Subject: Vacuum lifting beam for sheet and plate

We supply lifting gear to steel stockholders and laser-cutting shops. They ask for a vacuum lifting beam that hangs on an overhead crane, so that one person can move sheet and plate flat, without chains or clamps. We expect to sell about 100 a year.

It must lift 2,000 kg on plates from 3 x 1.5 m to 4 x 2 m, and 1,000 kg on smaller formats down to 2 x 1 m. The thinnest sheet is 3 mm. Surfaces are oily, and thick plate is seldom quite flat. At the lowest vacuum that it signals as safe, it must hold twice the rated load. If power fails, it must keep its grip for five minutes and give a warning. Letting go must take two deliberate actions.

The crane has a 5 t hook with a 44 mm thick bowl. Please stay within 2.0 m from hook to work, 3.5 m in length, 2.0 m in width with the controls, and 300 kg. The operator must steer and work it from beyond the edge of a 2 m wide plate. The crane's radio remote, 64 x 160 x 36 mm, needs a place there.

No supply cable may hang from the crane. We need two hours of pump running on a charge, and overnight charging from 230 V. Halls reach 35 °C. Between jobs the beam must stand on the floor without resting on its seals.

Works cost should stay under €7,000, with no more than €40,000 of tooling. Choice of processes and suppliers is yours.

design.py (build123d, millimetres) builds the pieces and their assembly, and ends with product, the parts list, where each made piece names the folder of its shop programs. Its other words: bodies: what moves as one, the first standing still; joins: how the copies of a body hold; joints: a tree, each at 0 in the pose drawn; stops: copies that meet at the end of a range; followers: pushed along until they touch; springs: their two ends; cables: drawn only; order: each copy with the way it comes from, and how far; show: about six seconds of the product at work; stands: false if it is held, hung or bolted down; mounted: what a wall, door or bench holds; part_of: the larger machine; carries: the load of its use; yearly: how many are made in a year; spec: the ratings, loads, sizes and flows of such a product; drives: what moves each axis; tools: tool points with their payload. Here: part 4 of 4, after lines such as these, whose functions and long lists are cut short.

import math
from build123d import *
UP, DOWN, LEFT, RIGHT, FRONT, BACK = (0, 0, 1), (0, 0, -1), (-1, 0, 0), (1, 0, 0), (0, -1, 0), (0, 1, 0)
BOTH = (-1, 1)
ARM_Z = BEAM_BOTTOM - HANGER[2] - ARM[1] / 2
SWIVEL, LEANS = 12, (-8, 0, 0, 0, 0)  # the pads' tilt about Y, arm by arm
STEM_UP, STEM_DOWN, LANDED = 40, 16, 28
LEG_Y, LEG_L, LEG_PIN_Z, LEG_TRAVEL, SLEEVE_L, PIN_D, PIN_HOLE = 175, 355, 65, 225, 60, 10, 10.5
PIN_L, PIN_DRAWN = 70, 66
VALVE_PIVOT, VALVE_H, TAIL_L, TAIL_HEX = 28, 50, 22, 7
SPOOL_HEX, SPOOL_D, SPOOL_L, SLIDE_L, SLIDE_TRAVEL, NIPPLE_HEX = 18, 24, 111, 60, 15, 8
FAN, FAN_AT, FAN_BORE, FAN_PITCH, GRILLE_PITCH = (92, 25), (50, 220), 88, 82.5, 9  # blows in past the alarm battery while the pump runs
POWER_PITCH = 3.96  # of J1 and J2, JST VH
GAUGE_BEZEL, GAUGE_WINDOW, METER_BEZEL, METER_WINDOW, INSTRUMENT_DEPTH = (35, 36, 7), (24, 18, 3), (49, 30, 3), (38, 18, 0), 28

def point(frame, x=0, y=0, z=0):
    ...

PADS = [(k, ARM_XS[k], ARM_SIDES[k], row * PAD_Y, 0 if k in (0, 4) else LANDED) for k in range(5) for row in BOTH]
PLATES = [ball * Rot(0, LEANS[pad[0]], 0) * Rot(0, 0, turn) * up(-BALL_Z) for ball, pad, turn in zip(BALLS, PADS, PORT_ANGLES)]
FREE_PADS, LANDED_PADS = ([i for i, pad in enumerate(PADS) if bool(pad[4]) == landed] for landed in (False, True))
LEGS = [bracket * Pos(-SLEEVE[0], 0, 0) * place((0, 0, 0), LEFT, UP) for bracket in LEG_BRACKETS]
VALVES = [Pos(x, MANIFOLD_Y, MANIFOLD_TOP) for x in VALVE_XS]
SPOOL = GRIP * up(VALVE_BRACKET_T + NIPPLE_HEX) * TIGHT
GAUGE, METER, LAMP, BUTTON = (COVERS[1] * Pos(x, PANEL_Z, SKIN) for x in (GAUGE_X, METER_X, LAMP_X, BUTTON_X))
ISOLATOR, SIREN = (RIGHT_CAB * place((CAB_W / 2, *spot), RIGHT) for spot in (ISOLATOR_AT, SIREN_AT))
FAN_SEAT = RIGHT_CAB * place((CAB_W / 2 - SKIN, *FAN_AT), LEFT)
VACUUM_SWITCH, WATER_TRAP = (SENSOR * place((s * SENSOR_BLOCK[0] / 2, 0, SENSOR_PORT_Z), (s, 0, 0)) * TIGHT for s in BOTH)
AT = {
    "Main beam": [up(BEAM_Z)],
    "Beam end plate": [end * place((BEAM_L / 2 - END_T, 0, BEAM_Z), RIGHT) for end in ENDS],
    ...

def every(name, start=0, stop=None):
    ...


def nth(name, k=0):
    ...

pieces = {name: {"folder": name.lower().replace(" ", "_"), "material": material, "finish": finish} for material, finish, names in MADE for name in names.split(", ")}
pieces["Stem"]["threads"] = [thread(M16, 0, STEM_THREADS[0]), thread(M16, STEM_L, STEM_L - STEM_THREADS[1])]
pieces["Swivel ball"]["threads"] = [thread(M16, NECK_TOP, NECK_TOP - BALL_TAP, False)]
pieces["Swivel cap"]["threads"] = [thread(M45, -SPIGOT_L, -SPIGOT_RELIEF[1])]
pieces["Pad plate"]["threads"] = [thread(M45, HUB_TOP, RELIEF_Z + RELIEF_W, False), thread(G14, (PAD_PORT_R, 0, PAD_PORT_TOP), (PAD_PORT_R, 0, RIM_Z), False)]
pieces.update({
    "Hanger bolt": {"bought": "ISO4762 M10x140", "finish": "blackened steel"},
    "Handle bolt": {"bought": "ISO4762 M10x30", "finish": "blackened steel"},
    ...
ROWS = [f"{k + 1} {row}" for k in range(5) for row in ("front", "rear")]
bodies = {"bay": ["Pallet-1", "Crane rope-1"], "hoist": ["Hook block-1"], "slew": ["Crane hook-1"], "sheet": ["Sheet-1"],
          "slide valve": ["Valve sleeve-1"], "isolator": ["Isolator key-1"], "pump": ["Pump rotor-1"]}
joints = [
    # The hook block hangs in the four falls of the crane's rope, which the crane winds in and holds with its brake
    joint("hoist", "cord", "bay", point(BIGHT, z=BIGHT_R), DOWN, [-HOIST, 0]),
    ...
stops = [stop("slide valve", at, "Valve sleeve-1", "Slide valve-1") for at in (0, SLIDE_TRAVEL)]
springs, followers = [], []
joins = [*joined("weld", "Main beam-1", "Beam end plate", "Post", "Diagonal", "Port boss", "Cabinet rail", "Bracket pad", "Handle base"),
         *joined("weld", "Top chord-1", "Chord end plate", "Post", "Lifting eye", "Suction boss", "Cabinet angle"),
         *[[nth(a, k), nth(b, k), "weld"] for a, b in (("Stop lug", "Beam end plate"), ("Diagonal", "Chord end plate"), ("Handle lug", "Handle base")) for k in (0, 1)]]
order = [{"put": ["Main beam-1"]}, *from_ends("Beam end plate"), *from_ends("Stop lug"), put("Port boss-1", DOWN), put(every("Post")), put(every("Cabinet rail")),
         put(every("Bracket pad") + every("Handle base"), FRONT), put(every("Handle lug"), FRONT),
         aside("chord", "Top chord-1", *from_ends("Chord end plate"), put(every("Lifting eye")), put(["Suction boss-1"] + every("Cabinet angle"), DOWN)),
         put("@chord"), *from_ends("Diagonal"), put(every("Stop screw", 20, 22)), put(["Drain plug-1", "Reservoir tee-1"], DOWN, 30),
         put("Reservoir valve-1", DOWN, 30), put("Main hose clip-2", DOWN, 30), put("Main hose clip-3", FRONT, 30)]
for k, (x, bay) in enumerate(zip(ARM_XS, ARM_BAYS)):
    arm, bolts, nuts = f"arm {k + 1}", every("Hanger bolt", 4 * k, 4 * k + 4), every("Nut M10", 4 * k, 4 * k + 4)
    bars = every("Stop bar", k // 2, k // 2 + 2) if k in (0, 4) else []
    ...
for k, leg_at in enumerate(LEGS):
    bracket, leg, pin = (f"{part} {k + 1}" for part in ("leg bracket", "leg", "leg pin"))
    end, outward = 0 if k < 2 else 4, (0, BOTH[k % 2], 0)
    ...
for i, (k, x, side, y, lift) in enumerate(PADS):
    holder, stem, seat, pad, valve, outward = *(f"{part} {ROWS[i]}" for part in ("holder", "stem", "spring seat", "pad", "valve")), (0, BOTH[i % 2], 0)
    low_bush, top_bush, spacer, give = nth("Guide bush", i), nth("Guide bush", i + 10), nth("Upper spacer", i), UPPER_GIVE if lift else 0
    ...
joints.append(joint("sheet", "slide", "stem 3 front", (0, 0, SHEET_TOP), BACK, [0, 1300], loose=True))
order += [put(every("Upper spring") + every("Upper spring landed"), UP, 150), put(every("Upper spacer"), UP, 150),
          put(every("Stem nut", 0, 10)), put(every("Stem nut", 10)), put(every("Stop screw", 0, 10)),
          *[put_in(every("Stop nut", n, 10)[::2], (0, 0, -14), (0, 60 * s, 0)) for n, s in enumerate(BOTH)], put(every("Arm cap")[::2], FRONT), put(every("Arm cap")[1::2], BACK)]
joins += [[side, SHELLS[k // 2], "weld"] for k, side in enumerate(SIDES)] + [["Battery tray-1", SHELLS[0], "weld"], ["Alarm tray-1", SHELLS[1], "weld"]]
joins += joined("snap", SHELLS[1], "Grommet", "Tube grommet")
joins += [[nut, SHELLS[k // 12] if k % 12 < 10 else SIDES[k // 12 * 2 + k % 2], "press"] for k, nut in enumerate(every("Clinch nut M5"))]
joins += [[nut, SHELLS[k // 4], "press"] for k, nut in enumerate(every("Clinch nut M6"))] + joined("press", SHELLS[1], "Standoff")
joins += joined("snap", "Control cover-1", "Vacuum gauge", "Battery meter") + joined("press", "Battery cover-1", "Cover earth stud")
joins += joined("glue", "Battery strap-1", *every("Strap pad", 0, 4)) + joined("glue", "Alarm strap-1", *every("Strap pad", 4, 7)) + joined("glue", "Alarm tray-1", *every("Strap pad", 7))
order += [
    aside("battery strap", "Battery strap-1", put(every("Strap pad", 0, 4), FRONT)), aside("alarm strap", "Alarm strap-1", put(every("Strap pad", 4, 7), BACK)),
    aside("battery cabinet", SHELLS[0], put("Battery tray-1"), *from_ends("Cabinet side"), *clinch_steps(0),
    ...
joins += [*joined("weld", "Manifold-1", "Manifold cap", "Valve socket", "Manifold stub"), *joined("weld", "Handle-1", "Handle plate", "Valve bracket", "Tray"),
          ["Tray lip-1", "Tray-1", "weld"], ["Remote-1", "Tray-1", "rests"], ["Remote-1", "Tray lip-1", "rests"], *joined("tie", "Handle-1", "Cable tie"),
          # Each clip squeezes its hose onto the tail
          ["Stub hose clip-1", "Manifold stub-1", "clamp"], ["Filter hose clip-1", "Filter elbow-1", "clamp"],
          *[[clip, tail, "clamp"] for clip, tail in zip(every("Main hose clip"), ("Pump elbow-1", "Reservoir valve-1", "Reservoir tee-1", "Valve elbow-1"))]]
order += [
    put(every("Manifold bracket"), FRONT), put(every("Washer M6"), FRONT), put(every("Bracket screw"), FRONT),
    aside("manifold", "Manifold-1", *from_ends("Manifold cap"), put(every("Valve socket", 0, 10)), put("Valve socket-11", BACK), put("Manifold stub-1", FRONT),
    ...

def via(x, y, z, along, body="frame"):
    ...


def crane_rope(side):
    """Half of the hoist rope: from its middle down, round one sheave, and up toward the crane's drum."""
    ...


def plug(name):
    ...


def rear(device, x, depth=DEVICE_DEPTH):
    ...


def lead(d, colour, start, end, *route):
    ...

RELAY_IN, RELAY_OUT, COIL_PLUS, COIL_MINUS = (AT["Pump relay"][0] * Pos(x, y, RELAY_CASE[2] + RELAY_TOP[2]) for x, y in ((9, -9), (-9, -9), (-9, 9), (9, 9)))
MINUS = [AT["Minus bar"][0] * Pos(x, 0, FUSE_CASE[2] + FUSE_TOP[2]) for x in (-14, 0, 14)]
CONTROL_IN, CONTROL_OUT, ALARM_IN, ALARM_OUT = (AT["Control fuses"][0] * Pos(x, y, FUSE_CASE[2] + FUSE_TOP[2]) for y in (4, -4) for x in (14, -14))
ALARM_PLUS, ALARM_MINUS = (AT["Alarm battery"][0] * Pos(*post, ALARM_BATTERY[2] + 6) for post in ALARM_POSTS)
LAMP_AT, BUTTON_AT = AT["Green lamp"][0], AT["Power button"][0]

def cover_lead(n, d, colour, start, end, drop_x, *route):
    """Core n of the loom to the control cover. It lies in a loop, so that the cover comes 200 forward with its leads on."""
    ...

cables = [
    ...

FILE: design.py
    lead(4, "red", RELAY_IN, CONTROL_IN, via(200, 48, 672, DOWN)),
    cover_lead(11, 2, "red", CONTROL_OUT, rear(BUTTON_AT, 5), 270, via(150, 20, 672, (-1, -0.3, 0.2))),
    cover_lead(9, 2, "red", plug("J1"), rear(BUTTON_AT, -5), 260), lead(2, "black", MINUS[2], plug("J1") * Pos(POWER_PITCH, 0), via(130, 55, 670, (-1, 0, 0.4))),
    lead(2, "red", ALARM_PLUS, ALARM_IN, via(232, 65, 710, (-1, -0.4, -0.4))), lead(2, "black", ALARM_MINUS, plug("J2") * Pos(POWER_PITCH, 0), via(235, 49, 732, LEFT)),
    cover_lead(12, 2, "orange", ALARM_OUT, rear(BUTTON_AT * Pos(0, 5), 0), 275, via(150, 15, 664, (-1, -0.3, 0.2))),
    cover_lead(10, 2, "orange", plug("J2"), rear(BUTTON_AT * Pos(0, -5), 0), 265, via(110, 60, 715, (-1, -1, 0))),
    *[cover_lead(n, 1.5, colour, plug("J3") * Pos(2.5 * n, 0), rear(GAUGE, 2.5 * n - 11, INSTRUMENT_DEPTH), 125 + 2.5 * n)
      for n, colour in enumerate(("brown", "black", "white", "blue"))],
    *[cover_lead(4 + n, 2, colour, plug("J7") * Pos(2.5 * n, 0), rear(METER, 16 * n - 8, INSTRUMENT_DEPTH), 185 + 5 * n) for n, colour in enumerate(("red", "black"))],
    *[cover_lead(6 + n, 2, colour, plug("J6") * Pos(2.5 * n, 0), rear(LAMP_AT, 5 * n - 5), 230 + 5 * n) for n, colour in enumerate(("brown", "green", "red"))],
    *[lead(2, colour, plug(name) * Pos(2.5 * n, 0), ends[n], via(x + 3 * n, y, z + 3 * n, along))
      for name, ends, (x, y, z, along) in (("J4", (COIL_PLUS, COIL_MINUS), (145, 42, 700, RIGHT)),
                                           ("J5", [VACUUM_SWITCH * Pos(s * 6, 0, 45) for s in BOTH], (130, 45, 638, (0.3, -1, 0))),
                                           ("J8", [rear(SIREN, s * 5) for s in BOTH], (175, 15, 692, (1, -0.8, 0.2))),
                                           ("J9", [FAN_SEAT * Pos(-40, y, FAN[1]) for y in (-27, -30)], (180, 35, 700, (1, -0.4, 0.1))))
      for n, colour in enumerate(("red", "black"))],
    *[crane_rope(side) for side in BOTH],
]

taken = {copy for copies in bodies.values() for copy in copies}
bodies["frame"] = [copy for name in AT for copy in every(name) if copy not in taken]


def each(part, pads, value):
    return {f"{part} {ROWS[i]}": value for i in pads}


def legs(name, value):
    return {f"{name} {k + 1}": value for k in range(len(LEGS))}


def slack_taken(height):
    """The frame rises on the stems while the sheet still lies on its pallet."""
    return {"hoist": -height, **each("stem", LANDED_PADS, -height)}


show = [
    {"move": {"slide valve": SLIDE_TRAVEL}, "seconds": 0.2},
    {"move": {"arm 1": -18, "arm 2": -200, "arm 4": 200, "arm 5": 18, **each("holder", (2, 3, 6, 7), -130),
              **{f"pad {ROWS[i]}.tilt": -LEANS[PADS[i][0]] for i in FREE_PADS}}, "seconds": 1},
    {"move": {"slide valve": 0, "pump": 1080}, "seconds": 0.3},
    {"move": {**slack_taken(LANDED), "pump": 2160}, "seconds": 0.4},
    {"move": {"hoist": -600, "pump": 5400}, "seconds": 1.1},
    {"move": {"slew": 40, "swing": 3}, "seconds": 1},
    {"move": {"slew": 0, "swing": 0}, "seconds": 0.9},
    {"move": {"hoist": -LANDED}, "seconds": 1},
    {"move": {"slide valve": SLIDE_TRAVEL, **legs("leg pin", PIN_DRAWN)}, "seconds": 0.4},
    {"move": legs("leg", LEG_PIN_Z - ARM_Z - LANDED), "seconds": 0.6},
]

product = {
    "name": "Vacuum plate lifting beam, 2000 kg, ten pads",
    "yearly": 100,
    "part_of": "overhead crane",  # an attachment that hangs on its hook
    "stands": False, "mounted": ["Crane rope-1", "Pallet-1"],  # the crane holds its rope, and the floor the pallet
    "pieces": pieces, "bodies": bodies, "joins": joins, "joints": joints, "stops": stops, "springs": springs, "followers": followers, "cables": cables, "order": order,
    "drives": [{"joint": "pump", "by": ["Pump-1", "Pump rotor-1"], "rated": 0.65, "peak": 1.9, "speed": 16800}],
    "tools": [{"on": nth("Pad plate", i), "at": point(PLATES[i]), "payload_kg": 200} for i in range(10)],
    "carries": [{"on": every("Pad plate"), "newtons": 19620}],
    "show": show,
    "spec": {"grams": 265000, "volts": 12, "watts": 240, "run_hours": 2,
             "flows": [{"of": "air", "bar": -0.85, "in": point(VALVES[2], z=VALVE_H - 3), "out": point(VALVES[2], z=-4),
                        "open": {"valve 2 front": 0}, "shut": {"valve 2 front": 90}, "bore": 6},
                       {"of": "air", "bar": -0.85, "in": point(SPOOL, z=5), "out": point(SPOOL, z=SPOOL_L - 5),
                        "open": {"slide valve": 0}, "shut": {"slide valve": SLIDE_TRAVEL}, "bore": 3}]},
}
